We want a cordless tracked pool cleaner under our own label, for owners of private pools up to 10 x 6 m and 2.5 m deep. It should scrub and vacuum the floor, walls and waterline by itself, cover the floor once in half an hour, and run for 4 hours on its gentlest programme. It charges from the 29.4 V, 2 A charger we already sell, in 4 hours at most, and is rated at no more than 100 W. It has to keep leaves and anything coarser than 0.2 mm, hold at least 2.5 litres or 1 kg of wet dirt, and be emptied without anyone turning a dripping machine over.

It must fit a 470 x 430 x 270 mm space in the carton and weigh 9 kg dry at most. People haul it out by hand or with a pole hook while it's still full of water, so allow 200 N there. It lives in chlorinated water and sun. Whatever must stay dry needs IP68 at 2.5 m, and a child's finger, 5.6 mm thick, must not reach the pump. Owners choose off or one of four run times with wet hands, and replace the worn scrubbing surface at home. Our accent colour should show, and we want to change it per retailer without new tools.

We'll sell 20,000 a year and need a factory cost of about 160 euros, so every motor and every tool has to earn its place. The contract maker is an injection moulder. Their largest press is 500 tonnes, and assembly is by hand with screwdrivers and simple jigs. Anything that isn't moulded plastic gets bought in.

# The design

**What the pool asks for**

Four hours sets the energy, and the charger sets the voltage: 29.4 V is seven lithium cells in series. Two strings of 2.5 Ah cells give 25.5 V x 5 Ah = 127 Wh, or 32 W on average over 4 h. A third string would take 7.5 Ah / 2 A = 3.75 h to charge before the current tapers, too close to the limit, and would add 315 g of cells. I take fourteen 18650 cells.

The worst loads are 200 N on the grip with the hull full, 0.25 bar of water at 2.5 m, and a jammed drive. The last I cap by current at 4 N m on each driven wheel.

**A hull that floods, with one dry box**

A sealed hull would be simple to wire. But the hull encloses about 14 L below its deck, and even without the basket's 3.5 L it would need over 10 kg to sink. The limit is 9 kg. So the hull floods, and only a box of 155 x 224 x 75 mm and a small pod under the selector stay dry.

Battery, main board and all three motors share the box. Separate pods would need more seals and underwater cables. Stainless ballast plates under the box and foam floats under the deck trim the machine to an estimated 3.5 N in water.

**Why the rear wheels drive**

Dirt enters just behind a front brush, so the basket belongs at the front. A gear motor is 97 mm long and its flange stands out another 20. Two across the front take 234 of about 290 mm inside the hull. Even at the full 430 mm width some 100 mm would remain for a basket, under 2 L. I put the basket in front and the box behind it, and drive the rear wheels.

The basket is 109 x 172 mm outside and holds about 3.0 L. It lifts straight out with the hood, against two sprung catches, and empties through a door in its floor. Its five panels of 180 micron polyester mesh are overmoulded in polypropylene. A silicone flap over the inlet keeps the dirt in.

**Tracks and brush from two motors**

A 12-tooth acetal pinion turns a 63-tooth ring inside the wheel, 5.25:1. The motor's 0.4 N m becomes 1.9 N m after losses, or 1.9 / 0.0754 = 25 N per track. At 110 rpm the wheel turns at 21 rpm, and the belt runs at 10 m/min. At the 4 N m peak the tooth force is 4 / 0.063 = 64 N. On the tip of a single pinion tooth that gives 6 x 64 x 4.3 / (11 x 3.1²) = 16 MPa at the root.

The brush could have its own motor, at the price of another 330 g, another flange and a fourth sealed shaft. Instead the track turns the front wheel, whose ring turns a second pinion and one brush half. One glass-filled PBT wheel serves all four corners, which the cost aim favours. Brush tips move at 0.53 m/s, three times the travel speed.

The TPU tracks are moulded endless and stretched by 8 mm, 0.8%, over the wheels, so no tensioner is needed. The brush skin is TPE, wrapped round an ABS tube and held by eight studs, so the owner unbuttons it in place.

**A jet that helps on the wall**

A 64 mm impeller draws water through the basket and throws it out. At 15 m3/h through its 2,840 mm2 annulus the water leaves at 1.47 m/s and pushes with 4.17 kg/s x 1.47 = 6.1 N. Pointing straight out from the surface, that would need wet tracks with a friction of 3.5 / 6.1 = 0.57. Tilted 30 degrees to the rear, it presses with 5.3 N and lifts with 3.1 N, so a friction of 0.1 is enough while the basket is empty. The grille's slits are under 5 mm wide, and its vanes take out the swirl.

**Keeping the water out**

Each motor shaft leaves through two lip seals in an A380 aluminium flange. The same die casting serves all three motors, which spares a second tool, and carries their heat to the water. It is bored to size and epoxy-coated.

Box and lid are flame-retardant PC-ABS, 3.5 mm thick. A 3 mm silicone cord is squeezed 23% by eighteen screws. At 2.5 m the lid carries about 850 N, so ribs stiffen it and two struts prop it from below. A membrane valve lets the box breathe and opens at 0.3 bar.

**Two shells within a 500 tonne press**

The chassis is an ABS tub with its axles moulded on. Its plan area is about 0.12 m2, which at 30 MPa needs some 370 tonnes. The upper body is ASA, for the sun, and drops over the tub. Carrying walls are 3 mm and most covers 2.5.

The grip is a 166 x 24 mm recess at the front, with a lip for fingers or a hook. Pulled forward, its rear wall bears on two ribs of the chassis after 0.2 mm of play. Without them the front of the body would give further.

The accent colour sits on four small ornaments, so a colour change is a change of pellets.

Other trades are few. Brush tubes are sawn from extrusion and drilled, brush shafts turned, ballast plates and cell links stamped, water pins headed, and flaps, seals and caps cut or pressed in rubber.

**Bought parts and cables**

Motors, cells, seals, bearings, infrared sensors, connectors and the five-position switch are bought. Motor leads stay inside the box. Four cables from the upper body end in M8 plugs on the lid, reached through the basket's opening, so the body comes off while the box stays shut. No cable crosses a moving joint. Dry water pins stop the motors.

**Assembly and service**

1. Build the three motor cartridges and the battery.
2. Fill the box, plug in the lid's leads, close it and leak-test it.
3. Screw the box into the chassis over its ballast, then fit the brush.
4. Lower the upper body on, drive eight screws from the sides, and plug in its cables.
5. Add the outlet grille, brush shafts, pinions, wheels, tracks, side panels and covers, then drop in the basket.

The body screws are reached through the wheels, with the covers off. A whole brush roller comes out only with the hull open.

**Check against the brief**

- Size: met, 423 x 385 x 242 mm over brush, tracks, ornaments and knob, within 470 x 430 x 270 mm.
- Mass: met by estimate, 8.1 kg against 9 kg; to be weighed.
- Floor in half an hour: 60 m2 / 0.274 m / 10 m/min = 22 min without turns or overlap; to be tested.
- Four hours: only at 32 W, with the pump slowed. At full flow it runs under 2 h. To be tested.
- Charging: 2.5 h plus taper, about 3 h; to be tested.
- 100 W: shaft output is 59 + 2 x 4.6 = 68 W, and I estimate 25 W of losses; to be tested. All current limits together would allow 125 W, and 144 W on a full battery, so the software, which isn't in the model yet, must share out the current and hold the total to 100 W.
- Walls and waterline: to be tested, at full flow. Every litre that leaves the water adds 10 N. Even at a friction of 1 only 5.3 + 3.1 - 3.5 = 4.9 N is left for that and the dirt, so both must be worked out, and the jet strengthened if they exceed it.
- Dirt: 3.0 L against 2.5 L, met. The mesh meets 0.2 mm; the door's joints and its latch under 1 kg are to be tested.
- Emptying from above: met, through the lifted basket's door.
- IP68 at 2.5 m: to be tested.
- Finger: met by size, at the outlet and the intake. The pump's intake slots are wider where they join. Slots of 5 mm would open to 1.25 x 5 = 6.25 mm there and let a 5.6 mm finger into the guide ring. So they are 4.2 mm wide, which leaves 1.25 x 4.2 = 5.25 mm. That costs some 15% of the intake's area. The test probe has still to be tried, and the flow measured.
- 200 N on the grip: to be tested.
- Chlorine and sun: to be tested, above all on the PC-ABS hood.
- Run times and accent colour: met, by five switch positions and a change of pellets. Turning the knob with wet hands and changing the brush skin at home: to be tested.
- Press: met, by the estimate above.
- Assembly by hand: open. Cells are spot-welded, cheeks, ornaments and nose parts ultrasonically, the inlet flap is heat-staked and the selector's board soldered. The maker has to be asked for the equipment; otherwise clips, a bought battery and a switch bought on its board must replace these joints.
- Cost: not costed; quotes have to be added up against 160 euros before release. The shared wheel and flange, the brush drive and the missing tensioner serve it.

Three weak spots stay open. An 18 mm strip between the brush halves has no fins, as the centre support stands there, and needs later passes on other lines, the brush bushes run in pool water and need a wear test, and only gearbox drag, still to be measured, holds the machine still.

design.py (build123d, millimetres) builds the pieces and their assembly, and ends with product, the parts list, where each made piece names the folder of its shop programs. Its other words: bodies: what moves as one, the first standing still; joins: how the copies of a body hold; joints: a tree, each at 0 in the pose drawn; couples: gears, screws, belts and cables; rolls: how it runs on the floor; cables: drawn only; order: each copy with the way it comes from, and how far; show: about six seconds of the product at work; along: threaded on before the wire is fixed; limbs: a latch, tab or flap that bends as part of its piece; yearly: how many are made in a year; spec: the ratings, loads, sizes and flows of such a product; drives: what moves each axis; tools: tool points with their payload. Part 1 of 3:

FILE: design.py
"""Cordless tracked pool cleaner. x points to the rear, the left side faces -y, the floor is z = 0."""

import math
from functools import cache

from build123d import *


SIDES = (-1, 1)  # left, right
UP, DOWN = (0, 0, 1), (0, 0, -1)
DRAFT, LEAST_DRAFT = 0.7, 0.55
SLOPE = math.tan(math.radians(DRAFT))
WALL, SKIN, BLEND, ROOT = 3, 2.5, 1.5, 0.8  # carrying shells, covers, the radius where their walls meet, and that at a rib's root
SHUT_OFF = 3.5  # the lean of faces beside which a mould's halves meet
GATE_SINK = 0.7  # the depth of a relief that clears a gate's vestige
BOSS, PILOT, CLEAR = 7, 2.8, 3.9  # for 3.5 thread-forming screws
SMALL_BOSS, SMALL_PILOT, SMALL_CLEAR = 6, 2.3, 3.3  # for 2.9 screws

# Hull
AXLE_X, AXLE_Z = 130, 80
HULL_Y, HULL_R, BODY_R = 148, 74.5, 77.5
FLOOR_Z, DECK_Z = 14, 153
FLOOR_TOP = FLOOR_Z + WALL
RIDGE_Y = (130, 136)  # the deck rises here to the tracks' height
MOUTH_Y, MOUTH_Z, CHEEK_Z = 142, 90, 82  # the brush opening
CHEEK_R, CHEEK_END, CHEEK_PEGS = 62, 21, (187, 203)
BAY_X, BAY_Z = -118.4, 95  # rear and roof of the brush bay
GRIP_X, GRIP_Y, GRIP_BLEND, GRIP_TOP, GRIP_DRAFT = (-179, -155), 83, 2, DECK_Z + 4, 2
GRIP_Z, GRIP_LIP, GRIP_ROOM = BAY_Z + WALL + 0.2, 127, 70  # its walls end on the bay's roof; fingers and the pole's hook go under the lip
GRIP_STOP_Y, GRIP_STOP, GRIP_PLAY = (56, 72), (2.4, 8), 0.2  # thickness, height; the grip's rear wall bears on these ribs while the robot hangs from it
WINDOW_Y, WINDOW_Z, WINDOW, WINDOW_X = 111, 128, (32, 17), -180
PANE = WINDOW[0] - 2.2, WINDOW[1] - 1.4  # the glue's gap at its ends also takes the gate's vestige
SENSOR_X, SENSOR_Z = WINDOW_X + 18, WINDOW_Z + 7
BODY_SCREWS = [(-143, 127), (-100, 119), (100, 119), (143, 127)]  # x, z; all are reached through the wheels, once the covers are off
WALL_STOPS, STUB_RIBS = (-48, 48), (-12, 12)  # behind the side walls, and behind the rear axles
INLET_X, INLET_Y = (-90, -65), 75
SCRAPER_X, SCRAPER_PLUGS = -50, (-125, -65, -22, 22, 65, 125)
DRAIN_X, DRAIN_Y, DRAIN_PLUGS = 104, 45, (-20, 0, 20)
BALLAST_X, BALLAST_Y, BALLAST, BALLAST_SCREWS, BALLAST_PEGS = 78, 97, (140, (-23, 33), 3.04), (-47.5, 47.5), (-20, 20)  # clamped under the sealed box
BALLAST_TOP = FLOOR_TOP + 2 * BALLAST[2]
FLOAT_X, FLOAT_Y, FLOAT, FLOAT_BLADES = -57, 112.5, (110, 38, 76), (-36, 7)
CABLE_RIBS, CABLE_Y, CABLE_Z, CABLE_D = (-98, -22), 139, 103, 4
SOCKET_AT, SOCKET_WELL, TETHER = (162, -100, 136), (28, 54), 22  # charge socket, with room for a finger each side of its cap
LAMP_X = -128.3

# Hood and turret. A hood row is x, then (y, z) from foot to crown; a turret row is z, then (x, y) from front to tail.
NOSE_X, NOSE_Z, NOSE, NOSE_DEPTH = -140, 188, (182, 68), 6
BAR, DOT_Y, HOOD_BLEND = (88, 5.5), 64, 0.7
HOOD_GATE = NOSE_X + 4.2, 12  # under its front wall, beside the lamp
SEAM_X, SEAM_LEAN = -40, 43  # where the hood's rear edge leaves the deck, and its lean
RIM_AT, RIM_RISE = (10, 206.5), 10  # the cap's lower edge
HOOD_ROWS = [
    (-138, (86, 148), (84.5, 162), (89, 175), (91.5, 188), (88, 203), (76, 216.5), (56, 222), (0, 223)),
    (-118, (97, 148), (95, 162), (99, 176), (99, 190), (93, 207), (79, 220.5), (55, 226.5), (0, 229)),
    (-90, (109, 148), (106, 162), (106.5, 176), (103, 191), (95, 209), (81, 223), (55, 230.5), (0, 233.5)),
    (-60, (121, 148), (116, 162), (112, 176), (105.5, 192), (96.5, 210), (82, 225), (55, 232.5), (0, 235.5)),
    (-35, (130, 148), (123, 162), (115, 177), (107, 192), (97.5, 210), (83, 226), (55, 233), (0, 236.5)),
    (45, (134, 148), (127, 162), (118, 177), (109, 192), (99, 210), (84.5, 227.5), (55, 234.5), (0, 238)),
]
SHOULDER_ROWS = [
    (144, (-50, 131), (0, 130), (54, 127), (103, 116), (135, 93), (145, 52), (147, 0)),
    (162, (-50, 124), (0, 123), (48, 119), (90, 107), (117, 83), (125.5, 46), (127, 0)),
    (177, (-50, 116), (0, 115), (42, 109), (78, 95), (101, 73), (108.5, 40), (110, 0)),
    (192, (-50, 108), (0, 107), (32, 101), (62, 85), (84, 62), (91.5, 34), (93, 0)),
    (214, (-50, 96), (-10, 95), (12, 90), (34, 71), (52, 49), (61, 26), (64, 0)),
]
NECK_ROWS = [
    (168, (-50, 99), (4, 98), (41, 94), (81, 81), (103, 61), (112, 33), (114, 0)),
    (186, (-50, 98), (4, 97), (39, 89.5), (74, 75.5), (94, 56), (101, 30), (102.5, 0)),
    (203, (-50, 97), (4, 96), (38, 87), (72, 72.5), (90.5, 54), (96, 29), (97, 0)),
    (215, (-50, 98), (4, 97), (38, 88), (72, 74), (91.5, 56), (97, 30), (98, 0)),
    (227, (-50, 101), (4, 99), (38, 90), (73, 76.5), (94, 58.5), (99.5, 32), (100.5, 0)),
]
WAIST_Z = NECK_ROWS[2][0]
CAP_ROWS = [
    (203, (-40, 103), (4, 101), (38, 93), (73, 79), (96, 60), (102, 32), (103, 0)),
    (220, (-40, 92), (4, 91), (38, 86), (72, 75), (93, 57.5), (99, 31), (100, 0)),
    (227, (-40, 84), (4, 83), (37, 79), (69, 70), (90, 53), (96, 29), (97, 0)),
    (231, (-40, 71), (2, 71), (34, 68), (62, 61), (80, 45), (86, 24), (87, 0)),
    (234, (-40, 53), (-2, 53), (28, 51), (50, 45), (64, 33), (70, 18), (71, 0)),
    (237, (-40, 20), (-18, 20), (0, 19), (12, 17), (22, 13), (28, 7), (30, 0)),
]
CAP_SCREWS = [(x, s * y, s * toward) for x, y, toward in ((48, 68, 70), (83, 32, 0)) for s in SIDES]  # x, y, and the way to the wall
KNOB_X, KNOB_D, KNOB_TOP, TICKS = 61, 36, 242, (21, 24.5)  # the ticks lie between two radii behind the knob
AIR_NOTCH = 32
SWITCH_Z, SWITCH_OFF, SWITCH_STEP, SWITCH_WAYS, SWITCH_DEPTH, SWITCH_KEY = 220, -60, 30, 5, 14.5, 10.5
POD_R, POD_SCREW = 19, 27.5  # the selector's dry pod
HOOD_SCREW_X, HOOD_SCREWS = -66, [(106, 161), (103, 178)]  # y, z

# Tracks and wheels
TRACK_Y, TRACK_WIDTH, TRACK_IN, TRACK_OUT = 150, 39, 73.1, 77.7
TRACK_X = AXLE_X - 2  # drawn free: the wheels stretch it by 8 mm, 0.8%; TPU of 70 Shore A pulls with about 12 N a run
RIM_TEETH, RUN_TEETH, TOOTH_HEIGHT = 31, 17, 3.5
PITCH_ANGLE = 360 / RIM_TEETH
WHEEL_Y, WHEEL_WIDTH, WHEEL_R, RING_WIDTH, WEB = 151.5, 31.5, TRACK_IN, 12, 2.5
WHEEL_TURN = {-1: 90 + PITCH_ANGLE, 1: 90 + 6 * PITCH_ANGLE}  # front, rear: where a blade points
STUB_D, STUB_LENGTH, STUB_ROOT, BUSH_D = 24, 30, 1.5, 29
COVER_CROWN, COVER_DISH = 6.2, (69.3, 3.4)
HOOK_R, HOOK_ANGLE, HOOK_WIDTH, HOOK_SLOT, HOOK_BARB, PEG_R, PEG_ANGLE = 30, -22, 14, 11.5, 1.4, 48, -9
BLADE = [(69, 0), (56, -19), (27, -117)]  # radius, angle: tip, shoulder, notch
INNER_BLADE = [(38, -15), (32, -28), (16.5, -135)]
ORNAMENT_THICK = 3.3
MODULE, PINION_TEETH, RING_TEETH, SHIFT, BACKLASH = 2, 12, 63, 0.3, 0.3
RATIO = RING_TEETH / PINION_TEETH
PINION_Y, PINION_WIDTH, SHAFT_END = 151, 11.5, 159
SHAFT_D, SHAFT_FLAT = 8, 7
PANEL_Y, PANEL_X, PANEL_HALF, PANEL_BLEND, GILL_BLEND = 188, 95, 72, 1.2, 6
PANEL_POSTS = [(x, z) for x in (-45, 45) for z in (-52, 50)]  # from the middle
PANEL_CLIP = 56
BLANK_Z, BLANK = 49.5, (33, 17)
GILLS = [[(-22, -1), (37, 23), (35, -8), (27, 1)], [(-46, -55), (35, -16), (38, -38), (30, -30)]]  # three corners, deepest point

# Brush
BRUSH_X, BRUSH_Z, BRUSH_Y, BRUSH_LENGTH = -168, 46, 7, 132
BRUSH_R, FIN_R, FINS, TUBE_D, TUBE_WALL, PLUG_FLANGE = 37.7, 46.4, 20, 70, 3, 2  # two fins stand on the floor; in passing under the axis each is bent by 0.4
FIN = [(BRUSH_R - 0.2, 3.6), (FIN_R, 0.8)]  # radius, thickness: a straight wedge
SKIN_LENGTH = BRUSH_LENGTH - 2 * PLUG_FLANGE
STUD_D, STUDS = 5, [(s * 180 / FINS, 19 + 30 * k) for s in SIDES for k in range(4)]  # angle, place along the skin's seam
SUPPORT_SCREWS = (-186, -162)
BUSH_SEAT, BUSH_FLANGE, BUSH_Y = 12, 1.3, 149.3
BRUSH_SHAFT_Y, BRUSH_FLAT, FLOOD_R, FLOOD_D = 125, 15, 25.5, 8
CLIP_Y, CLIP_GROOVE = 141.2, (6, 0.8)  # for a DIN 6799 clip

# Sealed box and pump
BOX_X, BOX_Y, BOX_Z, BOX_WALL, BOX_R, BOX_FLANGE = (18, 173), 112, (24, 99), 3.5, 12, 11
BOX_FLOOR, LID_TOP = BOX_Z[0] + BOX_WALL, BOX_Z[1] + BOX_WALL
LID_SCREWS = [(x, y) for x in (BOX_X[0] - 7, BOX_X[1] + 7) for y in (-96, -48, 0, 48, 96)] + [(x, s * (BOX_Y + 7)) for x in (44, 85, 126, 160) for s in SIDES]
BOX_FEET = [(BALLAST_X + dx, s * BALLAST_Y) for dx in BALLAST_SCREWS for s in SIDES]
BOX_RIBS, BOX_STRUT = (-59, -31, 0, 31, 59), (107.8, 54)  # floor and lid bear 0.3 bar of water
GASKET_D, GROOVE = 3, (3.8, 2.3)
DRIVE_X, DRIVE_Z, DRIVE_Y = 85, 56, 121
PORT_D, PORT_HEIGHT, PORT_SCREW, PILOT_DEPTH = 47, 8, 22.5, 9.7
FLANGE_SIZE, FLANGE_THICK, FLANGE_NOSE, SEAL_D, SEAL_WIDTH, O_RING_R = 57, 4, 20, 16, 5, 25.5
MOTOR_CIRCLE, MOTOR_PILOT, GEAR_MOTOR, PUMP_MOTOR = 31, 12, [(37, 26), (36, 57), (32, 14)], [(42, 4), (46, 56)]  # diameter, length
OUTLET_X, OUTLET_Z, PUMP_TILT, PUMP_DEPTH = 138, 157, 30, 44
OUTLET_SPAN = (PUMP_DEPTH - 14, PUMP_DEPTH + 8)  # the opening through shoulder and deck, along the jet
RING_BORE, RING_SPAN, RING_FEET, GRILLE_EAR = 66, (20.5, 36), [(t, s * 41) for t in (-13, 13) for s in SIDES], 39.5
GUARD_GAP, GRILLE_PITCH = 4.2, 5.9  # where two intake slots join, 1.25 times the gap is open: 5.25, less than a child's finger; the gap also clears the pump's flange
INTAKES, GRILLE_RIM = 30, 47.5  # slots all round the ring; the height at which the grille's rim meets the body, front and rear
IMPELLER_D, IMPELLER_AT, IMPELLER_HEIGHT, BLADES, BLADE_TWIST, IMPELLER_HUB = 64, 21, 12, 4, 68, 22
PUMP_SHAFT_D, PUMP_SHAFT_FLAT = 6, 5.5
PLUGS = {"left sensor": (32, -95), "right sensor": (32, 95), "selector": (56, 95), "charger": (56, -95)}  # on the lid, within reach from the basket's opening
PLUG_SEAT, PLUG_THREAD, PLUG_LENGTH, PLUG_TAIL, VALVE_AT = 2.5, 6.5, 32, 7, (135, 92)
WATER_PINS, PIN_LENGTH, PIN_HEAD = [(160, s * 62) for s in SIDES], 12, (5.5, 2)  # a hexagon: across flats, height
BOARD_AT, BOARD, BOARD_SCREWS = (139, 0, 35.5), (54, 170, 1.6), [(x, y) for x in (-22, 22) for y in (-80, 80)]
PACK_X, CELL_PITCH, CELL_Z, CELL_LENGTH, SERIES, LINK_THICK = 43.5, 20, 30.8, 65, 7, 0.3
PACK_END, MODULE_Z, PAD_THICK, CELL_RIM = SERIES * CELL_PITCH / 2 + 0.6, 37, 4, 64.6
BOARD_PLUGS = {"battery": (-19, 62), "right motor": (-19, 37), "pump": (-17, 0), "left motor": (-19, -37), "charger": (-4, -64), "left sensor": (-4, -78), "selector": (-4, 64), "right sensor": (-4, 78), "water": (21, -62), "pump Halls": (-19, -19)}
SELECTOR_D, SWITCH_PINS = 35, [(10.75, 15 + 30 * k) for k in range(12)] + [(5, 15), (5, 195)]  # radius, angle

# Basket
BASKET_X, BASKET_Y, BASKET_Z, BASKET_WALL = (-107.5, 1.5), 86, (18, 211), 2.6
BASKET_MID, BASKET_DRAFT = sum(BASKET_X) / 2, 0.6
RIM_X, RIM_Y, RIM_TOP, SKIRT = (-109, 5.9), 87.5, 27, 2  # the rebate in which the door shuts
PANE_Z, END_PANES, SIDE_PANES, ROOF_PANES = [(50, 119), (127, 200)], [(-73, -28), (-23, 23), (28, 73)], [(-97, -75), (-55, -34), (-29, -9)], [(-96, -58), (-48, -10)]
MESH_THICK, MESH_LAP = 0.5, 4
DOOR_X, DOOR_Z, DOOR_THICK, CHIMNEY_Z = 0.4, 23, 2.8, 50
DOOR_TOP, DOOR_Y, KNUCKLE_D, DOOR_LIP = DOOR_Z + DOOR_THICK / 2, RIM_Y - SKIRT - 0.4, 6.4, (1.5, 3)
HINGE_Z, DOOR_SWING = DOOR_TOP - KNUCKLE_D / 2, 144
FLAP_PEGS, FLAP_HOLE, FLAP_X, FLAP_THICK = (-60, -20, 20, 60), 3.5, INLET_X[1] + 4.5, 1.5
PEG_D, PEG_HEAD = 3.4, (6, 1.2)
LATCH_X, LATCH_Y, LATCH_Z, LATCH_TOP, LATCH_BARB = (-114.9, -107.9), (11.4, 14.4), 44, 56, 1.3  # two prongs, pinched to drop the door
CATCH_X, CATCH_Z, CATCH_RAMP, RIDGE_TIP = -65, 126, 40, 89.1  # the ramp's angle from the pull
OPENING_X, OPENING_Y, FUNNEL, FUNNEL_Z = -115.5, 89.5, 3.5, (146, 148.5)
BASKET_GUIDES, BASKET_STOP = (-100, -20), 60

PUMP = Pos(OUTLET_X, 0, OUTLET_Z) * Rot(0, PUMP_TILT, 0) * Pos(0, 0, -PUMP_DEPTH)  # the pump motor's face; z along the jet


# Features that many pieces share


def post(at, d, height, way=UP, draft=DRAFT):
    """A round boss, peg or hole that narrows from d; a negative draft widens it."""
    plane, end = Plane(at, z_dir=way), d / 2 - height * math.tan(math.radians(draft))
    return Solid.make_cone(d / 2, end, height, plane) if draft else Solid.make_cylinder(d / 2, height, plane)


def bore(at, d, depth, way=UP):
    return post(at, d, depth, way, 0)


def pilot(at, d, depth, way=UP):
    """A cored hole for a screw or a bush, with the least draft."""
    return post(at, d, depth, way, LEAST_DRAFT)


def slab(x, y, z):
    """A box between two values on each axis."""
    return Solid.make_box(abs(x[1] - x[0]), abs(y[1] - y[0]), abs(z[1] - z[0]), Plane((min(x), min(y), min(z))))


def block(x, y, z, r=0, draft=DRAFT):
    """A rib, pad or pocket with corner radius r, which narrows from z[0] to z[1]."""
    with BuildPart() as piece:
        with BuildSketch(Plane.XY.offset(z[0])):
            with Locations((sum(x) / 2, sum(y) / 2)):
                size = abs(x[1] - x[0]), abs(y[1] - y[0])
                RectangleRounded(*size, r) if r else Rectangle(*size)
        extrude(amount=abs(z[1] - z[0]), dir=(0, 0, math.copysign(1, z[1] - z[0])), taper=draft)
    return piece.part


def blended(solid, where, radius=BLEND):
    """The solid, with those edges rounded whose middle meets a condition."""
    return solid.fillet(radius, [edge for edge in solid.edges() if where(edge @ 0.5)])


def roots(piece, base, ribs):
    """The edges along which ribs stand on the skin of a solid or of a room."""
    return [edge for edge in piece.edges() if base.shell().distance_to(edge @ 0.5) < 0.01 and any(rib.distance_to(edge @ 0.5) < 0.01 for rib in ribs)]


def about(middle, size):
    return middle - size / 2, middle + size / 2


def grown(span, by):
    return span[0] - by, span[1] + by


def prism(points, span, plane=Plane.XY):
    """A polygon, extruded between two heights over its plane."""
    outline = Wire.make_polygon([plane.from_local_coords((u, v, span[0])) for u, v in points])
    return Solid.extrude(Face(outline), plane.z_dir * (span[1] - span[0]))


def across(points, y):
    """A side profile (x, z), extruded between two values of y."""
    return prism(points, (-y[0], -y[1]), Plane.XZ)


def lengthwise(points, x):
    """A cross profile (y, z), extruded between two values of x."""
    return prism(points, x, Plane.YZ)


def turned(points):
    """A profile (r, z), revolved about z; a third figure rounds that corner."""
    profile = Face(Wire.make_polygon([(r, 0, z) for r, z, *_ in points]))
    for r, z, radius in (point for point in points if len(point) > 2):
        profile = profile.fillet_2d(radius, [profile.vertices().sort_by_distance((r, 0, z))[0]])
    return Solid.revolve(profile, 360, Axis.Z)


def polar(r, angle):
    return r * math.cos(math.radians(angle)), r * math.sin(math.radians(angle))


def flatted(d, flat, z, draft=0):
    """A shaft with a flat toward +x, or the hole for it; draft widens it from z[0] to z[1]."""
    length, way = abs(z[1] - z[0]), UP if z[1] > z[0] else DOWN
    lean = length * math.tan(math.radians(draft))
    return post((0, 0, z[0]), d, length, way, -draft) & across([(-d, z[0]), (flat - d / 2, z[0]), (flat - d / 2 + lean, z[1]), (-d, z[1])], (-d, d))


def stadium(r, y):
    """The side outline round both axles, across the hull."""
    with BuildPart() as piece:
        with BuildSketch(Plane.XZ):
            with Locations((0, AXLE_Z)):
                SlotCenterToCenter(2 * AXLE_X, 2 * r)
        extrude(amount=y, both=True)
    return piece.part


def eased(rows, count):
    """Rows at even steps, on curves that pass through the given ones and never overshoot them."""
    flat = [(row[0], *(v for point in row[1:] for v in point)) for row in rows]
    steps = [math.hypot(b[0] - a[0], max(abs(v - u) for u, v in zip(a[1:], b[1:]))) for a, b in zip(flat, flat[1:])]
    rates = [[(v - u) / h for u, v in zip(a, b)] for a, b, h in zip(flat, flat[1:], steps)]
    slopes = [rates[0], *([2 * p * q / (p + q) if p * q > 0 else 0 for p, q in zip(a, b)] for a, b in zip(rates, rates[1:])), rates[-1]]
    for i in range(count):
        s, k = i * sum(steps) / (count - 1), 0
        while k < len(steps) - 1 and s > steps[k]:
            s, k = s - steps[k], k + 1
        t, h = s / steps[k], steps[k]
        r = [(1 + 2 * t) * (1 - t) ** 2 * a + t * (1 - t) ** 2 * h * p + t * t * (3 - 2 * t) * b + t * t * (t - 1) * h * q for a, b, p, q in zip(flat[k], flat[k + 1], slopes[k], slopes[k + 1])]
        yield r[0], list(zip(r[1::2], r[2::2]))


def sculpted(rows, upright, inset=0, sink=0):
    """A symmetric loft through arches (upright) or plan outlines; inset and sink give the room inside."""
    sections, knots = [], None
    for level, half in eased(rows, 20):
        points = [Vector(level, u, v) if upright else Vector(u, v, level - sink) for u, v in half]
        points += [Vector(p.X, -p.Y, p.Z) for p in points[-2::-1]]
        normal = Vector(1, 0, 0) if upright else Vector(0, 0, -1)
        ways = [(points[min(k + 1, len(points) - 1)] - p).normalized() + (p - points[max(k - 1, 0)]).normalized() if 0 < k < len(points) - 1 else points[k or 1] - points[(k or 1) - 1] for k, p in enumerate(points)]
        if knots is None:
            knots = [sum((b - a).length for a, b in zip(points[:k], points[1:k + 1])) for k in range(len(points))]
        points = [p + normal.cross(way.normalized()) * inset for p, way in zip(points, ways)]
        sections.append(Wire([Edge.make_spline(points, parameters=knots), Edge.make_line(points[-1], points[0])]))
    return Solid.make_loft(sections)


def behind_seam(gap=0):
    """All that lies behind the leaning seam between hood and turret."""
    lean = math.tan(math.radians(SEAM_LEAN))
    return across([(SEAM_X + gap - 20 * lean, DECK_Z - 20), (300, DECK_Z - 20), (300, DECK_Z + 150), (SEAM_X + gap + 150 * lean, DECK_Z + 150)], (-200, 200))


def above_rim():
    """All that lies above the cap's lower edge."""
    rise = math.tan(math.radians(RIM_RISE))
    return across([(RIM_AT[0] - 100, RIM_AT[1] - 100 * rise), (RIM_AT[0] + 200, RIM_AT[1] + 200 * rise), (RIM_AT[0] + 200, 320), (RIM_AT[0] - 100, 320)], (-190, 190))


# Chassis


def inner_wall(z):
    """Half the hull's inside width at height z."""
    return HULL_Y - 2.2 - (DECK_Z - z) * 0.01


def between_walls():
    return lengthwise([(s * inner_wall(z), z) for s, z in ((-1, 0), (1, 0), (1, 170), (-1, 170))], (-230, 230))


def bay_width():
    return lengthwise([(s * (HULL_Y - 3.4 + (BAY_Z - z) * 0.01), z) for s, z in ((-1, 0), (1, 0), (1, 110), (-1, 110))], (-230, 230))


def brush_bay(wall=0):
    """The arch over the brush, grown by wall."""
    with BuildPart() as bay:
        with BuildSketch(Plane.XZ) as arch:
            Polygon((-225, 2), (BAY_X + wall, 2), (BAY_X + wall - 1.2, BAY_Z + wall), (-225, BAY_Z + wall), align=None)
            fillet(arch.vertices().group_by(Axis.Y)[-1].sort_by(Axis.X)[-1], 24 + wall)
        extrude(amount=HULL_Y + 5, both=True)
    return bay.part


def chassis_room(wall):
    """The inside of the tub, open to the top."""
    floor, r = FLOOR_Z + wall, HULL_R - wall
    room = stadium(r, HULL_Y + 4) + slab((-220, 220), (-HULL_Y - 4, HULL_Y + 4), (AXLE_Z, 165))
    return room - slab((-230, 230), (-160, 160), (0, floor)) - brush_bay(wall)


def shaft_slot(gap=0):
    """The way of a drive shaft down through the side wall: x, z."""
    return [(DRIVE_X - 5 + gap, DRIVE_Z), (DRIVE_X + 5 - gap, DRIVE_Z), (DRIVE_X + 7 - gap, DECK_Z + 3), (DRIVE_X - 7 + gap, DECK_Z + 3)]


def side_holes(side):
    """The openings in one side wall, for screws, the brush's bush, the cheek's pegs and the panel's clips."""
    way, y = (0, -side, 0), side * (HULL_Y + 2)
    holes = [bore((x, y, z), CLEAR, 6.5, way) for x, z in BODY_SCREWS]
    holes += [pilot((BRUSH_X, side * BUSH_Y, BRUSH_Z), BUSH_SEAT, 7, way)]
    holes += [bore((dx - AXLE_X, y, AXLE_Z + dz), 4.1, 7, way) for dx, dz in (polar(CHEEK_R + 4.5, a) for a in CHEEK_PEGS)]
    return holes + [outboard(side, 0, HULL_Y, AXLE_Z) * block(about(0, 15.4), (up * (PANEL_CLIP - 3.7), up * (PANEL_CLIP + 0.25)), (0, -5)) for up in SIDES]


@cache
def wheel_stub():
    """A feature of the chassis: a hollow axle with a screw boss, and two lugs and two notches that key bush and disc."""
    with BuildPart() as stub:
        add([post((0, 0, 0), STUB_D, STUB_LENGTH), post((0, 0, 0), STUB_D + 2 * STUB_ROOT - 0.1, STUB_ROOT, UP, 45)])
        add(post((0, 0, STUB_LENGTH), STUB_D - 5, STUB_LENGTH, DOWN), mode=Mode.SUBTRACT)
        add(post((0, 0, 0), 9.2, STUB_LENGTH))
        add(block(about(0, 2.4), about(0, STUB_D - 3), (0, STUB_LENGTH - 4)))
        add(pilot((0, 0, STUB_LENGTH), 3.36, STUB_LENGTH - 2, DOWN), mode=Mode.SUBTRACT)
        add([block((s * 8, s * 13), about(0, 5), (STUB_LENGTH, STUB_LENGTH - 3)) for s in SIDES], mode=Mode.SUBTRACT)
        add([block((s * 11, s * 16), about(0, 4), (0, 2.2)) for s in SIDES])
    return stub.part


def make_chassis():
    with BuildPart() as chassis:
        add(stadium(HULL_R, HULL_Y) - slab((-230, 230), (-160, 160), (0, FLOOR_Z)))
        tub = blended((chassis_room(WALL) & between_walls()).solid(), lambda p: p.Z < BAY_Z + WALL + 0.1 and abs(p.Z - AXLE_Z) > 0.1 and abs(p.Y) > 100 or abs(p.Z - FLOOR_TOP) < 0.1 and p.X < 0)
        bay = blended((brush_bay() & bay_width()).solid(), lambda p: abs(p.Y) > 100 and p.Z > FLOOR_Z and p.X > -220)
        add([tub, bay], mode=Mode.SUBTRACT)
        # inlet throat, and the pads and guides of the basket
        throat = add(block(grown(INLET_X, SKIN), about(0, 2 * (INLET_Y + SKIN)), (FLOOR_TOP, DOOR_Z - DOOR_THICK / 2 - 0.2), 5))
        add(block(grown(INLET_X, 0.1), about(0, 2 * INLET_Y + 0.2), (FLOOR_Z, DOOR_Z), 2.6), mode=Mode.SUBTRACT)
        guide = [(-3, FLOOR_TOP), (8, FLOOR_TOP), (5, 34), (3, 34), (0.6, 28), (0.4, BASKET_Z[0]), (-3, BASKET_Z[0])]
        add([lengthwise([(s * (RIM_Y + y), z) for y, z in guide], about(x, 4)) & block(about(x, 2.4), (-100, 100), (FLOOR_TOP, 35)) for s in SIDES for x in BASKET_GUIDES])
        add([across([(RIM_X[end > 0] + end * x, z) for x, z in guide], about(s * BASKET_STOP, 4)) & block((-125, 20), about(s * BASKET_STOP, 2.4), (FLOOR_TOP, 35)) for s in SIDES for end in SIDES])
        # ribs that stiffen the walls and carry the sensor cables in a notch
        ribs = add([block(about(x, 3.4), (s * (CABLE_Y - 5.5), s * (HULL_Y - 0.5)), (FLOOR_TOP, CABLE_Z + 3), draft=0.55) - block(about(x, 6), about(s * CABLE_Y, CABLE_D + 0.8), (CABLE_Z + 4, CABLE_Z - CABLE_D / 2 - 0.3)) for s in SIDES for x in CABLE_RIBS])
        # ribs that carry the rear axles down to the floor; the front ones stand on the bay's arch
        buttress = [(HULL_Y - 0.5, FLOOR_TOP), (HULL_Y - 16.5, FLOOR_TOP), (HULL_Y - 15, AXLE_Z + STUB_D / 2), (HULL_Y - 2, AXLE_Z + 34), (HULL_Y - 0.5, AXLE_Z + 34)]
        buttresses = add([lengthwise([(s * y, z) for y, z in buttress], about(AXLE_X + dx, 5)) & block(about(AXLE_X + dx, 3.6), (-160, 160), (FLOOR_TOP, 120), draft=LEAST_DRAFT) for s in SIDES for dx in STUB_RIBS])
        fillet(roots(chassis, tub, [throat, ribs, buttresses]), ROOT)
        add([post((BALLAST_X + dx, s * BALLAST_Y, FLOOR_TOP), 3.8, 2 * BALLAST[2] - 0.5) for s in SIDES for dx in BALLAST_PEGS])
        # on the bay's roof, the stops for the grip's rear wall, with a lead-in
        rear, roof = GRIP_X[1] - (GRIP_TOP - GRIP_Z) * math.tan(math.radians(GRIP_DRAFT)) - GRIP_PLAY, BAY_Z + WALL
        top = roof + GRIP_STOP[1]
        lead_in = across([(rear, top - 3), (rear, top), (rear - 1.2, top)], (-GRIP_Y, GRIP_Y))
        add([block((rear - GRIP_STOP[0], rear), [s * y for y in GRIP_STOP_Y], (roof, top)) - lead_in for s in SIDES])
        # brush bearing seats, the pegs that locate the side panels, and the axles
        add([post((BRUSH_X, s * HULL_Y, BRUSH_Z), 18, BUSH_Y - HULL_Y, (0, s, 0)) for s in SIDES] + [post((x, s * HULL_Y, AXLE_Z + z), 4.6, 4, (0, s, 0), 3) for s in SIDES for x, z in PANEL_POSTS])
        add([outboard(s, end * AXLE_X, HULL_Y, AXLE_Z) * wheel_stub() for s in SIDES for end in SIDES])
        add([hole for s in SIDES for hole in side_holes(s)], mode=Mode.SUBTRACT)
        add([across(shaft_slot(), (s * (HULL_Y - 5), s * (HULL_Y + 2))) + bore((DRIVE_X, s * (HULL_Y - 5), DRIVE_Z), 10, 7, (0, s, 0)) for s in SIDES], mode=Mode.SUBTRACT)
        # in the floor: drain slots, holes for rubber plugs, screw holes
        drains = [block((DRAIN_X + 8, DRAIN_X + 36), about(s * DRAIN_Y + dy, 10), (FLOOR_TOP, FLOOR_Z), 2) for s in SIDES for dy in (-21, -7, 7, 21)]
        plugs = [(DRAIN_X, s * DRAIN_Y + dy) for s in SIDES for dy in DRAIN_PLUGS] + [(SCRAPER_X, y) for y in SCRAPER_PLUGS]
        screws = [bore((x, y, FLOOR_Z), CLEAR, WALL) for x, y in BOX_FEET] + [bore((x, 0, BAY_Z), CLEAR, WALL) for x in SUPPORT_SCREWS]
        drains += [bore((sum(GRIP_X) / 2, s * 60, BAY_Z), 5, WALL) for s in SIDES]  # these drain the grip and let the air out of the bay
        add(drains + [bore((x, y, FLOOR_Z), 3, WALL) for x, y in plugs] + screws, mode=Mode.SUBTRACT)
    return chassis.part


def make_left_cheek():
    """The white leg beside the brush, about the front axle; z runs outboard from the brush opening's edge."""
    with BuildPart() as cheek:
        add(turned([(CHEEK_R, 0), (BODY_R, 0), (BODY_R - 0.1, HULL_Y - MOUTH_Y), (HULL_R + 0.2, HULL_Y - MOUTH_Y), (HULL_R + 0.1, 2.6), (CHEEK_R, 2.6)]))
        add(block((-90, -20), (CHEEK_END - AXLE_Z, CHEEK_Z - AXLE_Z), (0, 8)), mode=Mode.INTERSECT)
        add([post((*polar(CHEEK_R + 4.5, a), 2.6), 4, 3.4) for a in CHEEK_PEGS])
    return cheek.part


def make_right_cheek():
    return mirror(make_left_cheek(), Plane.XZ)


# Upper body, cap and hood


@cache
def deck(wall):
    """The white hull, less wall."""
    low, high = DECK_Z - wall, AXLE_Z + BODY_R - wall + 1
    trough = lengthwise([(-RIDGE_Y[1] - 2, high), (-RIDGE_Y[0], low), (RIDGE_Y[0], low), (RIDGE_Y[1] + 2, high)], (-230, 230))
    return stadium(BODY_R - wall, HULL_Y + wall) - trough


@cache
def shoulder(wall):
    return sculpted(SHOULDER_ROWS, False, 0.72 * wall, 0.72 * wall)


@cache
def neck(wall):
    return sculpted(NECK_ROWS, False, wall)


@cache
def cap_dome(wall):
    return sculpted(CAP_ROWS, False, 0.85 * wall, 0.9 * wall)


@cache
def hood_shell(wall):
    return sculpted(HOOD_ROWS, True, wall)


def mouth():
    """The brush opening in the front."""
    with BuildPart() as opening:
        with BuildSketch(Plane.YZ.offset(-230)):
            with Locations((0, MOUTH_Z - 20)):
                RectangleRounded(2 * MOUTH_Y, 40, 7)
        extrude(amount=60)
        add(slab((-230, -170), (-160, 160), (0, CHEEK_Z)))
    return opening.part


def grip(wall=0):
    return block(grown(GRIP_X, wall), about(0, 2 * (GRIP_Y + wall)), (GRIP_TOP, GRIP_Z), 11 + wall, GRIP_DRAFT)


def under_lip():
    """The way through the grip's front wall, into the room under the skin."""
    return block((GRIP_X[0] - WALL - 1.5, GRIP_X[0] + 6), about(0, 2 * GRIP_ROOM), (GRIP_Z - 1, GRIP_LIP))


def basket_way(by, z, draft=0):
    """The deck's opening, grown by so much; the turret's hollow takes it on to the rear."""
    return block((OPENING_X - by, 10), about(0, 2 * (OPENING_Y + by)), z, 5 + by, draft)


def funnel():
    """Leads the basket into its opening."""
    return basket_way(FUNNEL, (DECK_Z, FUNNEL_Z[1]), math.degrees(math.atan((FUNNEL - 0.05) / (DECK_Z - FUNNEL_Z[1]))))


def catch_line(y):
    """The height at y of the ramp on which a catch holds the basket's ridge."""
    return CATCH_Z - (y - RIM_Y - 0.2) / math.tan(math.radians(CATCH_RAMP))


def catch_room():
    """Between its end faces lie both catches, which narrow from root to tip."""
    return block(about(CATCH_X, 13.6), (-100, 100), (FUNNEL_Z[0] + 2, CATCH_Z - 4), draft=SHUT_OFF)


def window_pocket(side):
    """The recess in front of a sensor, and the opening behind its pane."""
    face = Plane((-202, side * WINDOW_Y, WINDOW_Z), x_dir=(0, 1, 0), z_dir=(1, 0, 0)).location
    depth = WINDOW_X + 202
    return face * (block(about(0, WINDOW[0] + 1), about(0, WINDOW[1] + 1), (-4, depth), 2.5, 2) + block(about(0, 22), about(0, 9), (depth, depth + 4), 1.5))


def window_wall(side, wall):
    return block((-205, WINDOW_X + wall), about(side * WINDOW_Y, WINDOW[0] + 2 * wall + 1), (WINDOW_Z + 14, WINDOW_Z - WINDOW[1] / 2 - wall - 0.5), 3)


def socket_well(wall=0):
    x, y, z = SOCKET_AT
    return block(about(x, SOCKET_WELL[0] + 2 * wall), about(y, SOCKET_WELL[1] + 2 * wall), (DECK_Z + 2, z - wall), SOCKET_WELL[0] / 2 - 1 + wall, 2)


def outlet(z, gap=0.6):
    """The opening round the grille, along the pump's axis."""
    with BuildPart() as opening:
        with BuildSketch(Plane.XY.offset(z[0])):
            Circle(RING_BORE / 2 + SKIN + gap)
            SlotCenterToCenter(2 * GRILLE_EAR, 10 + 2 * gap, rotation=90)
        extrude(amount=z[1] - z[0])
    return opening.part


def sensor_screws(side):
    return [(SENSOR_X, side * WINDOW_Y + dy, SENSOR_Z) for dy in (-9, 9)]


def lug_holes(side):
    """In each lug the screw's hole, and a pocket that keeps its walls even."""
    return [outboard(side, x, HULL_Y, z) * hole for x, z in BODY_SCREWS for hole in (pilot((0, 0, 0), PILOT + 0.04, 15, DOWN), block(about(0, 3.2), (-side * 3.2, -side * (DECK_Z - z)), (0, -11.5)))]


def make_upper_body():
    inside = deck(WALL / 2)
    with BuildPart() as body:
        add(deck(0))
        add((shoulder(0) + neck(0) - above_rim()) & behind_seam())
        add(deck(WALL), mode=Mode.SUBTRACT)
        add(basket_way(FUNNEL + 0.4, (DECK_Z - WALL, FUNNEL_Z[0]), 20))
        add((shoulder(WALL) + neck(WALL)) & behind_seam(-1), mode=Mode.SUBTRACT)
        add([slab((-230, 230), (-160, 160), (0, AXLE_Z)), mouth()], mode=Mode.SUBTRACT)
        add([basket_way(0, (FUNNEL_Z[0] - 1, DECK_Z + 1)), funnel()], mode=Mode.SUBTRACT)
        # grip, sensor windows and charge well
        cheeks = [block((-206, GRIP_X[0] + 4), about(s * (GRIP_ROOM + 1.9), 3), (DECK_Z - 10, GRIP_Z), draft=LEAST_DRAFT) for s in SIDES]
        wells = [walls & inside for walls in (grip(WALL) + cheeks, window_wall(-1, SKIN), window_wall(1, SKIN), socket_well(SKIN))]
        add(wells)
        add([grip(), under_lip(), window_pocket(-1), window_pocket(1), socket_well()], mode=Mode.SUBTRACT)
        fillet(roots(body, deck(WALL), wells), SKIN / 2)
        fillet([e for e in body.edges() if abs(math.hypot((p := e @ 0.5).X + AXLE_X, p.Z - AXLE_Z) - BODY_R) < 0.01 and abs(abs(p.Y) - WINDOW_Y) < WINDOW[0] / 2 + 1 and abs(p.Z - WINDOW_Z) < WINDOW[1]], 0.8)
        fillet([e for e in body.edges() if abs((p := e @ 0.5).X - sum(GRIP_X) / 2) < 13 and abs(p.Y) < GRIP_Y + 1 and abs(p.Z - min(DECK_Z, AXLE_Z + math.sqrt(BODY_R ** 2 - (p.X + AXLE_X) ** 2))) < 0.01], GRIP_BLEND)
        x, y, z = SOCKET_AT
        add([bore((x, y, z - SKIN), 12.2, SKIN), bore((x + 11, y, z - SKIN), 2.5, SKIN), bore((x, y + TETHER, z - SKIN), 3, SKIN), bore((LAMP_X, 0, DECK_Z - WALL), 8.2, WALL)], mode=Mode.SUBTRACT)
        add([PUMP * outlet(OUTLET_SPAN), post((*HOOD_GATE, DECK_Z), 4.4, GATE_SINK, DOWN, 20)], mode=Mode.SUBTRACT)  # the outlet, and a relief for the hood's gate
        # ledges for the cap's screws
        ledges = [Pos(x, y) * Rot(0, 0, toward) * block((-6, 20), (-6, 6), (WAIST_Z + WALL, WAIST_Z), 2, 0) for x, y, toward in CAP_SCREWS]
        add([ledge & neck(WALL / 3) for ledge in ledges])
        add([bore((x, y, WAIST_Z), CLEAR, WALL) for x, y, _ in CAP_SCREWS], mode=Mode.SUBTRACT)
        # lugs for the screws through the chassis walls, and bosses for the sensors
        sensors = sensor_screws(-1) + sensor_screws(1)
        add([block(about(x, BOSS + 0.6), (s * (HULL_Y - 14), s * HULL_Y), (DECK_Z + 5, z - BOSS / 2), 2) & inside & between_walls() for s in SIDES for x, z in BODY_SCREWS] + [post(at, SMALL_BOSS - 0.4, 16, UP, -DRAFT) & inside for at in sensors])
        add([hole for s in SIDES for hole in lug_holes(s)] + [bore(at, SMALL_PILOT, 9) for at in sensors], mode=Mode.SUBTRACT)
        # tongues that shut the drive shafts' slots, sprung fingers that keep the basket down, blades for the floats, stops for the walls
        tongue = [(HULL_Y, DRIVE_Z + 5), (HULL_Y, DECK_Z + 4), (HULL_Y - 3, DECK_Z + 4), (HULL_Y - 2, DRIVE_Z + 5)]
        root, heel = FUNNEL_Z[0] + 1, OPENING_Y + 0.4
        finger = [(OPENING_Y, root), (OPENING_Y + 2.4, root), (OPENING_Y + 2, catch_line(heel)), (heel, catch_line(heel)), (RIM_Y + 0.2, CATCH_Z), (RIM_Y + 0.2, CATCH_Z + 0.5), (OPENING_Y - 0.1, CATCH_Z + 3.5)]
        add([lengthwise([(s * y, z) for y, z in tongue], (0, 200)) & across(shaft_slot(0.3), (-160, 160)) for s in SIDES]
            + [lengthwise([(s * y, z) for y, z in finger], about(CATCH_X, 20)) & catch_room() for s in SIDES]
            + [block(about(x, 2.4), (s * (HULL_Y - 12), s * HULL_Y), (DECK_Z + 5, DECK_Z - 8)) & inside & between_walls() for s in SIDES for x in WALL_STOPS]
            + [block(about(FLOAT_X + dx, 2.4), about(s * FLOAT_Y, 16), (DECK_Z - 2, DECK_Z - 28)) for s in SIDES for dx in FLOAT_BLADES])
    return body.part


def make_sensor_pane():
    with BuildPart() as pane:
        add(block(about(0, PANE[0]), about(0, PANE[1]), (0, 1.5), 1.5))
    return pane.part


def knob_well(wall=0):
    """The knob's recess, about its axis."""
    r, floor = KNOB_D / 2 + 0.6 + wall, SWITCH_Z + SKIN - wall
    return turned([(0, floor), (r, floor, 0.3 if wall else 1.2), (r + 0.25, 240), (0, 240)])


def air_notches():
    """At the crown, in the cap's front edge: they let the air out of hood and turret."""
    return [block((28, 38), about(s * AIR_NOTCH, 10), (229, 240), 1.5) for s in SIDES]


def make_rear_cap():
    ticks = [Pos(KNOB_X, 0) * Rot(0, 0, SWITCH_OFF + k * SWITCH_STEP) * slab(TICKS, about(0, 1.2), (228, 240)) for k in range(SWITCH_WAYS)]
    with BuildPart() as cap:
        add(cap_dome(0) & above_rim() & behind_seam())
        add(cap_dome(SKIN), mode=Mode.SUBTRACT)
        add((Pos(KNOB_X, 0) * knob_well(SKIN)) & cap_dome(SKIN / 2) & behind_seam())
        add([post((x, y, WAIST_Z + WALL), BOSS - 0.6, 31, UP, -0.55) & cap_dome(SKIN / 2) for x, y, _ in CAP_SCREWS])
        add([pilot((x, y, WAIST_Z + WALL), PILOT, 21) for x, y, _ in CAP_SCREWS], mode=Mode.SUBTRACT)
        add([post((KNOB_X, s * POD_SCREW, SWITCH_Z), SMALL_BOSS - 0.4, 16, UP, -DRAFT) & cap_dome(SKIN / 2) for s in SIDES])
        add([pilot((KNOB_X, s * POD_SCREW, SWITCH_Z), SMALL_PILOT, 9) for s in SIDES], mode=Mode.SUBTRACT)
        add(air_notches() + [tick - Pos(0, 0, -0.5) * cap_dome(0) for tick in ticks], mode=Mode.SUBTRACT)
        with Locations((KNOB_X, 0)):
            add(knob_well(), mode=Mode.SUBTRACT)
            # a spigot for the selector's cup and its O-ring, and a dry pocket for the switch's peg
            add([turned([(POD_R - 1.9, SWITCH_Z), (POD_R + 0.02, SWITCH_Z), (POD_R - 0.03, SWITCH_Z - 4.5), (POD_R - 0.5, SWITCH_Z - 5), (POD_R - 1.8, SWITCH_Z - 5)]), post((SWITCH_KEY, 0, SWITCH_Z + SKIN), 4.6, 0.9)])
            add([bore((0, 0, SWITCH_Z), 10.2, SKIN), bore((SWITCH_KEY, 0, SWITCH_Z), 3.1, 2)], mode=Mode.SUBTRACT)
    return cap.part


def make_knob():
    """z = 0 is its top."""
    with BuildPart() as knob:
        add(post((0, 0, -16.5), KNOB_D, 16.5))
        fillet(knob.edges().group_by(Axis.Z)[-1], 1)
        add(turned([(0, -16.5), (KNOB_D / 2 - 2.2, -16.5), (KNOB_D / 2 - 2.4, -2, 1), (5, -2, 1), (4.93, -8), (0, -8)]), mode=Mode.SUBTRACT)
        add([flatted(5.95, 4.45, (-8, -2)), block(about(0, 1), about(0, 11), (-8, -2.5))], mode=Mode.SUBTRACT)  # a slit hub
        add(slab((7, 16), (-0.7, 0.7), (-0.5, 0)), mode=Mode.SUBTRACT)  # pointer
    return knob.part


def make_selector_cup():
    """Closes the dry pod under the cap, on an O-ring squeezed by 22%."""
    seat = POD_R + 1.55
    with BuildPart() as cup:
        add(turned([(0, 0), (seat + 2, 0), (seat + 1.94, -4.8), (POD_R + 2.24, -6.8), (POD_R + 1.97, -27, 3), (4, -27, 1), (3.94, -32), (0, -32)]))
        add(block((-4.5, 4.5), about(0, 2 * POD_SCREW + 9), (0, -WALL), 4))
        add(turned([(0, 0), (seat + 0.3, 0), (seat, -0.5), (seat - 0.02, -2.8, 0.5), (POD_R + 0.22, -2.8), (POD_R - 0.05, -25, 1), (0, -25)]), mode=Mode.SUBTRACT)
        add([bore((0, s * POD_SCREW, 0), SMALL_CLEAR, WALL, DOWN) for s in SIDES], mode=Mode.SUBTRACT)
        add(bore((0, 0, -33), CABLE_D + 0.3, 9), mode=Mode.SUBTRACT)  # the cable is potted in this neck
    return cup.part


def oval(x, less):
    """The nose's outline at x, smaller all round by less."""
    with BuildSketch(Plane.YZ.offset(x)) as outline:
        with Locations((0, NOSE_Z)):
            SlotOverall(NOSE[0] - 2 * less, NOSE[1] - 2 * less)
    return outline.sketch


def make_hood():
    back = NOSE_X + NOSE_DEPTH
    with BuildPart() as hood:
        add(hood_shell(0) - behind_seam(-0.5))
        fillet(max(hood.edges(), key=lambda e: (e @ 0.5).X), HOOD_BLEND)
        extrude(oval(NOSE_X + 3, 0.2), amount=3, dir=(-1, 0, 0), taper=15)
        add(hood_shell(SKIN) - slab((-150, back), (-150, 150), (140, 250)), mode=Mode.SUBTRACT)
        extrude(oval(NOSE_X, 2.6), amount=NOSE_DEPTH, dir=(1, 0, 0), taper=20, mode=Mode.SUBTRACT)
        fillet(hood.faces().sort_by(Axis.X)[0].edges(), HOOD_BLEND)
        add(across([(-150, 140), (60, 140), (60, DECK_Z + 0.2), (-150, DECK_Z + 0.2)], (-150, 150)), mode=Mode.SUBTRACT)
        # bosses for the basket
        for s in SIDES:
            for y, z in HOOD_SCREWS:
                boss = post((HOOD_SCREW_X, s * y, z), BOSS - 0.6, 50, (-1, 0, 0), -0.55) + slab((HOOD_SCREW_X - 50, HOOD_SCREW_X), (s * y, s * (y + 14)), about(z, 2.4))
                add(boss & hood_shell(SKIN / 2))
                add(pilot((HOOD_SCREW_X, s * y, z), PILOT, 27, (-1, 0, 0)) & hood_shell(SKIN - 0.3), mode=Mode.SUBTRACT)
    return hood.part


def light_marks(gap, z):
    """The bar and its two dots."""
    return [block(about(y, width + 2 * gap), about(0, BAR[1] + 2 * gap), z, 1, 0) for y, width in ((0, BAR[0]), (-DOT_Y, BAR[1]), (DOT_Y, BAR[1]))]


def make_nose_plate():
    """z points forward from its back."""
    with BuildPart() as plate:
        with BuildSketch():
            SlotOverall(NOSE[0] - 7, NOSE[1] - 7)
        extrude(amount=2)
        with BuildSketch(Plane.XY.offset(2)):
            SlotOverall(NOSE[0] - 9.9, NOSE[1] - 9.9)
        extrude(amount=0.6)  # locates it in the hood
        add(light_marks(0.1, (0, 2.6)), mode=Mode.SUBTRACT)
    return plate.part


def make_light_guide():
    """Carries the light of the lamp in the deck to the bar and the dots."""
    reach, foot = DOT_Y + 6, DECK_Z + 2.5 - NOSE_Z
    with BuildPart() as guide:
        with BuildSketch():
            Polygon((-reach, 6), (-reach, -6), (-4, foot + 6), (-4, foot), (4, foot), (4, foot + 6), (reach, -6), (reach, 6), align=None)
        extrude(amount=-SKIN)
        add([*light_marks(0, (0, 2.9)), block((-4, 4), (foot, foot + 3), (-SKIN, -6))])
    return guide.part


# Side panels


def gill(corners, z):
    """A wedge-shaped dent, 4 deep, with rounded creases, in a face at height z."""
    deepest = Vector(*corners[3], z - 4)
    top = [deepest + (Vector(*p, z) - deepest) * 1.25 for p in corners[:3]]
    with BuildPart() as dent:
        add(Solid(Shell([Face(Wire.make_polygon(p)) for p in (top, *([top[k], top[k - 1], deepest] for k in range(3)))])).fix())
        fillet(dent.edges().group_by(Axis.Z)[0], GILL_BLEND)
        split(bisect_by=Plane.XY.offset(z), keep=Keep.BOTTOM)
    return dent.part

def make_left_side_panel():
    """z runs outboard from the chassis wall."""
    face = PANEL_Y - HULL_Y
    back = face - SKIN
    with BuildPart() as panel:
        with BuildSketch(Plane.XY.offset(back - 2.2)) as outline:
            Rectangle(2 * PANEL_X, 2 * PANEL_HALF)
            with Locations((-AXLE_X, 0), (AXLE_X, 0)):
                Circle(WHEEL_R + 1.7, mode=Mode.SUBTRACT)
            fillet(outline.vertices(), 2.8)
        extrude(amount=SKIN + 2.2, taper=3)
        fillet(panel.edges().group_by(Axis.Z)[-1], PANEL_BLEND)
        with BuildSketch(Plane.XY.offset(back - 2.2)):
            Rectangle(2 * PANEL_X - 4.4, 2 * PANEL_HALF - 4.4)
            with Locations((-AXLE_X, 0), (AXLE_X, 0)):
                Circle(WHEEL_R + 3.9, mode=Mode.SUBTRACT)
        extrude(amount=2.2, mode=Mode.SUBTRACT)
        add(slab((-9, 9), (-PANEL_HALF - 1, PANEL_HALF + 1), (back - 3, back)), mode=Mode.SUBTRACT)  # the mould's way to the barbs, which are pressed free from inside the hull
        add([gill(corners, back) for corners in GILLS])
        add([gill(corners, face) for corners in GILLS], mode=Mode.SUBTRACT)
        with BuildSketch(Plane.XY.offset(face)):
            with Locations((0, BLANK_Z)):
                RectangleRounded(*BLANK, 2.5)
                RectangleRounded(BLANK[0] - 2.4, BLANK[1] - 2.4, 1.3, mode=Mode.SUBTRACT)
        extrude(amount=-0.6, mode=Mode.SUBTRACT)
        add([post((x, y, back), 9.4, back, DOWN, 0.55) for x, y in PANEL_POSTS])
        add([post((x, y, 0), 5, back, UP, 0.55) for x, y in PANEL_POSTS], mode=Mode.SUBTRACT)
        for up in SIDES:
            catch = inner_wall(AXLE_Z + up * PANEL_CLIP) - HULL_Y - 0.05
            clip = [(PANEL_CLIP + 0.3, face - 1), (PANEL_CLIP - 2.6, face - 1), (PANEL_CLIP - 2, catch - 4), (PANEL_CLIP - 0.6, catch - 4), (PANEL_CLIP + 1, catch - 0.8), (PANEL_CLIP + 1, catch), (PANEL_CLIP, catch)]
            add(lengthwise([(up * y, z) for y, z in clip], (-9, 9)) & block((-7.5, 7.5), (-70, 70), (back, -10), draft=0.55))
    return panel.part


def make_right_side_panel():
    return mirror(make_left_side_panel(), Plane.XZ)


# Tracks, wheels and gears; z runs outboard


def outboard(side, x, y, z, turn=0):
    """A place on one side, with z pointing outboard and x turned up from the rear by turn."""
    return Pos(x, side * y, z) * Rot(-90 * side, 0, 0) * Rot(0, 0, -side * turn)


def round_the_track():
    """A place for each tooth and rib: at an axle's height, with x pointing out of the loop."""
    step = 2 * TRACK_X / RUN_TEETH
    half = [(0, 90 - k * PITCH_ANGLE) for k in range(RIM_TEETH // 2 + 1)]
    places = [Pos(TRACK_X, 0) * Rot(0, 0, a) for _, a in half] + [Pos(-TRACK_X, 0) * Rot(0, 0, 180 - a) for _, a in half]
    places += [Pos(-TRACK_X + k * step, 0) * Rot(0, 0, 90) for k in range(1, RUN_TEETH)]
    return places + [Pos(-TRACK_X + (k + 0.5) * step, 0) * Rot(0, 0, -90) for k in range(RUN_TEETH)]


def make_track():
    teeth = WHEEL_Y - TRACK_Y + RING_WIDTH + WEB + 0.4, WHEEL_Y - TRACK_Y + WHEEL_WIDTH - 0.4
    tip = TRACK_IN - TOOTH_HEIGHT
    tooth = prism([(TRACK_IN + 1, -3), (TRACK_IN + 1, 3), (tip, 1.6), (tip, -1.6)], teeth)
    rib = prism([(TRACK_OUT - 1, -3.2), (AXLE_Z, -1.3), (AXLE_Z, 1.3), (TRACK_OUT - 1, 3.2)], (0, TRACK_WIDTH))
    rib &= across([(70, 0), (TRACK_OUT, 0), (AXLE_Z + 1, 2), (AXLE_Z + 1, TRACK_WIDTH - 4), (TRACK_OUT, TRACK_WIDTH), (70, TRACK_WIDTH)], (-5, 5))
    with BuildPart() as track:
        with BuildSketch():
            SlotCenterToCenter(2 * TRACK_X, 2 * TRACK_OUT)
            SlotCenterToCenter(2 * TRACK_X, 2 * TRACK_IN, mode=Mode.SUBTRACT)
        extrude(amount=TRACK_WIDTH)
        with Locations(*round_the_track()):
            add([tooth, rib])
    return track.part


def gear_outline(teeth, root, tip, fatter, z):
    """Involute teeth, 20 degrees, with one on +x; fatter is added to their thickness."""
    pitch, pressure = MODULE * teeth / 2, math.radians(20)
    base, involute = pitch * math.cos(pressure), lambda a: math.tan(a) - a
    half = lambda r: math.degrees((MODULE * (math.pi / 2 + 2 * SHIFT * math.tan(pressure)) + fatter) / (2 * pitch) + involute(pressure) - involute(math.acos(min(base / r, 1))))
    radii, edges = [root, (max(root, base) + tip) / 2 - 0.3, tip], []
    if root < base:
        radii[1:2] = [base + (tip - base) * f for f in (0, 0.3, 0.65)]
    for k in range(teeth):
        a = 360 * k / teeth
        rising, falling = ([(*polar(r, a + s * half(r)), z) for r in radii] for s in SIDES)
        edges += [Edge.make_spline(rising), Edge.make_line(rising[-1], falling[-1]), Edge.make_spline(falling[::-1]), Edge.make_line(falling[0], (*polar(root, a + 360 / teeth - half(root)), z))]
    return Wire(edges)


def gear(teeth, root, tip, fatter, width):
    """A toothed block with mould draft."""
    lean = width * SLOPE
    return Solid.make_loft([gear_outline(teeth, root, tip, fatter, 0), gear_outline(teeth, root - lean, tip - lean, fatter - 2 * lean, width)], ruled=True)


def hook_slot():
    """Where a hook of the cover passes the wheel's web."""
    return Rot(0, 0, HOOK_ANGLE) * slab((HOOK_R - 4.6, HOOK_R + 0.1), about(0, HOOK_SLOT), (RING_WIDTH, RING_WIDTH + WEB))


def make_wheel():
    web, root = RING_WIDTH + WEB, TRACK_IN - TOOTH_HEIGHT - 0.3
    hub = HULL_Y + STUB_LENGTH - WHEEL_Y - 0.3
    with BuildPart() as wheel:
        disc = add(turned([(14, 0), (17.2, 0), (17.4, RING_WIDTH, WEB / 2), (WHEEL_R, RING_WIDTH), (WHEEL_R, web), (root, web, 0.7),
                    (root - 0.2, WHEEL_WIDTH), (root - 2.3, WHEEL_WIDTH), (root - 2.5, web, WEB / 2), (17.3, web, WEB / 2), (17.1, hub), (14, hub)]))
        with PolarLocations(0, 6, HOOK_ANGLE + 30):
            spokes = add(block((16.5, root - 1.5), (-1, 1), (web, web + 9)))
        fillet(roots(wheel, disc, [spokes]), ROOT)
        with PolarLocations(49, 6, HOOK_ANGLE):
            add(bore((0, 0, RING_WIDTH), 20, WEB), mode=Mode.SUBTRACT)
        with PolarLocations(0, 3):
            add(hook_slot(), mode=Mode.SUBTRACT)
        add([post((0, 0, 0), BUSH_D + 0.6, hub), post((0, 0, 0), BUSH_D + 1.8, 1, UP, 35)], mode=Mode.SUBTRACT)
        with PolarLocations(0, RIM_TEETH):  # teeth for the track, and ribs under its inboard edge
            add([Rot(0, 0, PITCH_ANGLE / 2) * block((root - 1, WHEEL_R - 0.2), (-3.9, 3.9), (web, WHEEL_WIDTH)), block((67.5, WHEEL_R - 0.1), (-1.1, 1.1), (RING_WIDTH, 0))])
        add(turned([(0, 0), (68.15, 0), (68.3, RING_WIDTH, WEB / 2), (71, RING_WIDTH), (71, RING_WIDTH + 1), (60, RING_WIDTH + 1), (60, RING_WIDTH), (0, RING_WIDTH)]) - gear(RING_TEETH, 62, 66.1, BACKLASH, RING_WIDTH))
    return wheel.part


def make_wheel_bush():
    """Keyed by two lugs of the chassis."""
    flange = WHEEL_Y - HULL_Y - 0.2
    with BuildPart() as bush:
        add([post((0, 0, 0), 37, flange), post((0, 0, flange), BUSH_D + 0.3, STUB_LENGTH - flange)])
        chamfer(bush.edges().group_by(Axis.Z)[-1], 0.5)
        add([post((0, 0, 0), STUB_D + 0.15, STUB_LENGTH), post((0, 0, 0), STUB_D + 2 * STUB_ROOT + 0.6, STUB_ROOT + 0.5, UP, 45), block((-16.2, 16.2), (-2.15, 2.15), (0, 2.6))], mode=Mode.SUBTRACT)
    return bush.part


def make_wheel_disc():
    """Keyed in the stub's notches."""
    with BuildPart() as disc:
        Cylinder(19, WALL, align=(Align.CENTER, Align.CENTER, Align.MIN))
        add([block((s * 9, s * 11.4), about(0, 4.6), (0, -2.6)) for s in SIDES])
        add(bore((0, 0, 0), 4.6, WALL), mode=Mode.SUBTRACT)
    return disc.part


def dome(lift, r=WHEEL_R, floor=-30):
    """All under the cover's dome, raised by lift."""
    sag = COVER_CROWN - COVER_DISH[1]
    radius = (COVER_DISH[0] ** 2 + sag ** 2) / (2 * sag)
    ball = Solid.make_sphere(radius, Plane((0, 0, COVER_CROWN + lift - radius), x_dir=DOWN, z_dir=(1, 0, 0)))
    return ball & bore((0, 0, floor), 2 * r, 60)


def hook_room():
    """Between its side faces lie a hook and its window, which narrow toward the barb."""
    return block((0, 60), about(0, HOOK_WIDTH), (COVER_CROWN + 1, -30), draft=SHUT_OFF)


def hook_window():
    """The opening over a hook's barb, hidden by the ornament. The barb's ramp lets go when the rim is prised with a blade, at about 45 N."""
    catch, tip = RING_WIDTH - WHEEL_WIDTH - 0.05, HOOK_R + HOOK_BARB
    return across([(HOOK_R, catch + 0.06), (tip, catch - 0.7), (tip + 0.3, catch - 0.7), (tip + 2.2, 10), (HOOK_R - 0.35, 10)], about(0, HOOK_WIDTH + 2)) & hook_room()


def make_wheel_cover():
    """z = 0 on the wheel's rim."""
    spigot, catch = TRACK_IN - TOOTH_HEIGHT - 2.8, RING_WIDTH - WHEEL_WIDTH - 0.05
    hook = [(HOOK_R + 1.5, 5), (HOOK_R - 3.4, 5), (HOOK_R - 2.6, catch - 5), (HOOK_R - 0.5, catch - 5), (HOOK_R + HOOK_BARB, catch - 1.3), (HOOK_R + HOOK_BARB, catch - 0.7)]
    with BuildPart() as cover:
        add(dome(0, COVER_DISH[0] + 1, 0) - dome(-SKIN, spigot - 2))
        add(turned([(WHEEL_R, 0), (WHEEL_R - 0.1, 5.8), (WHEEL_R - 1.2, 5.8), (COVER_DISH[0] - 0.6, 2.9), (spigot - 1.9, 1.5), (spigot - 1.8, -3), (spigot - 0.4, -3), (spigot, 0)]))
        with PolarLocations(0, 3, HOOK_ANGLE):
            add(across(hook, about(0, HOOK_WIDTH + 2)) & hook_room())
            add(hook_window(), mode=Mode.SUBTRACT)
        with PolarLocations(PEG_R, 3, PEG_ANGLE):
            add(bore((0, 0, 0), 3.7, 9), mode=Mode.SUBTRACT)
    return cover.part


def star(blade):
    return [polar(r, a - 120 * k) for k in range(3) for r, a in blade][::-1]


def gate_relief():
    """Under the ornament, over the cover's gate."""
    return post((0, 0, COVER_CROWN - 1), 10, 1 + GATE_SINK, UP, 45)
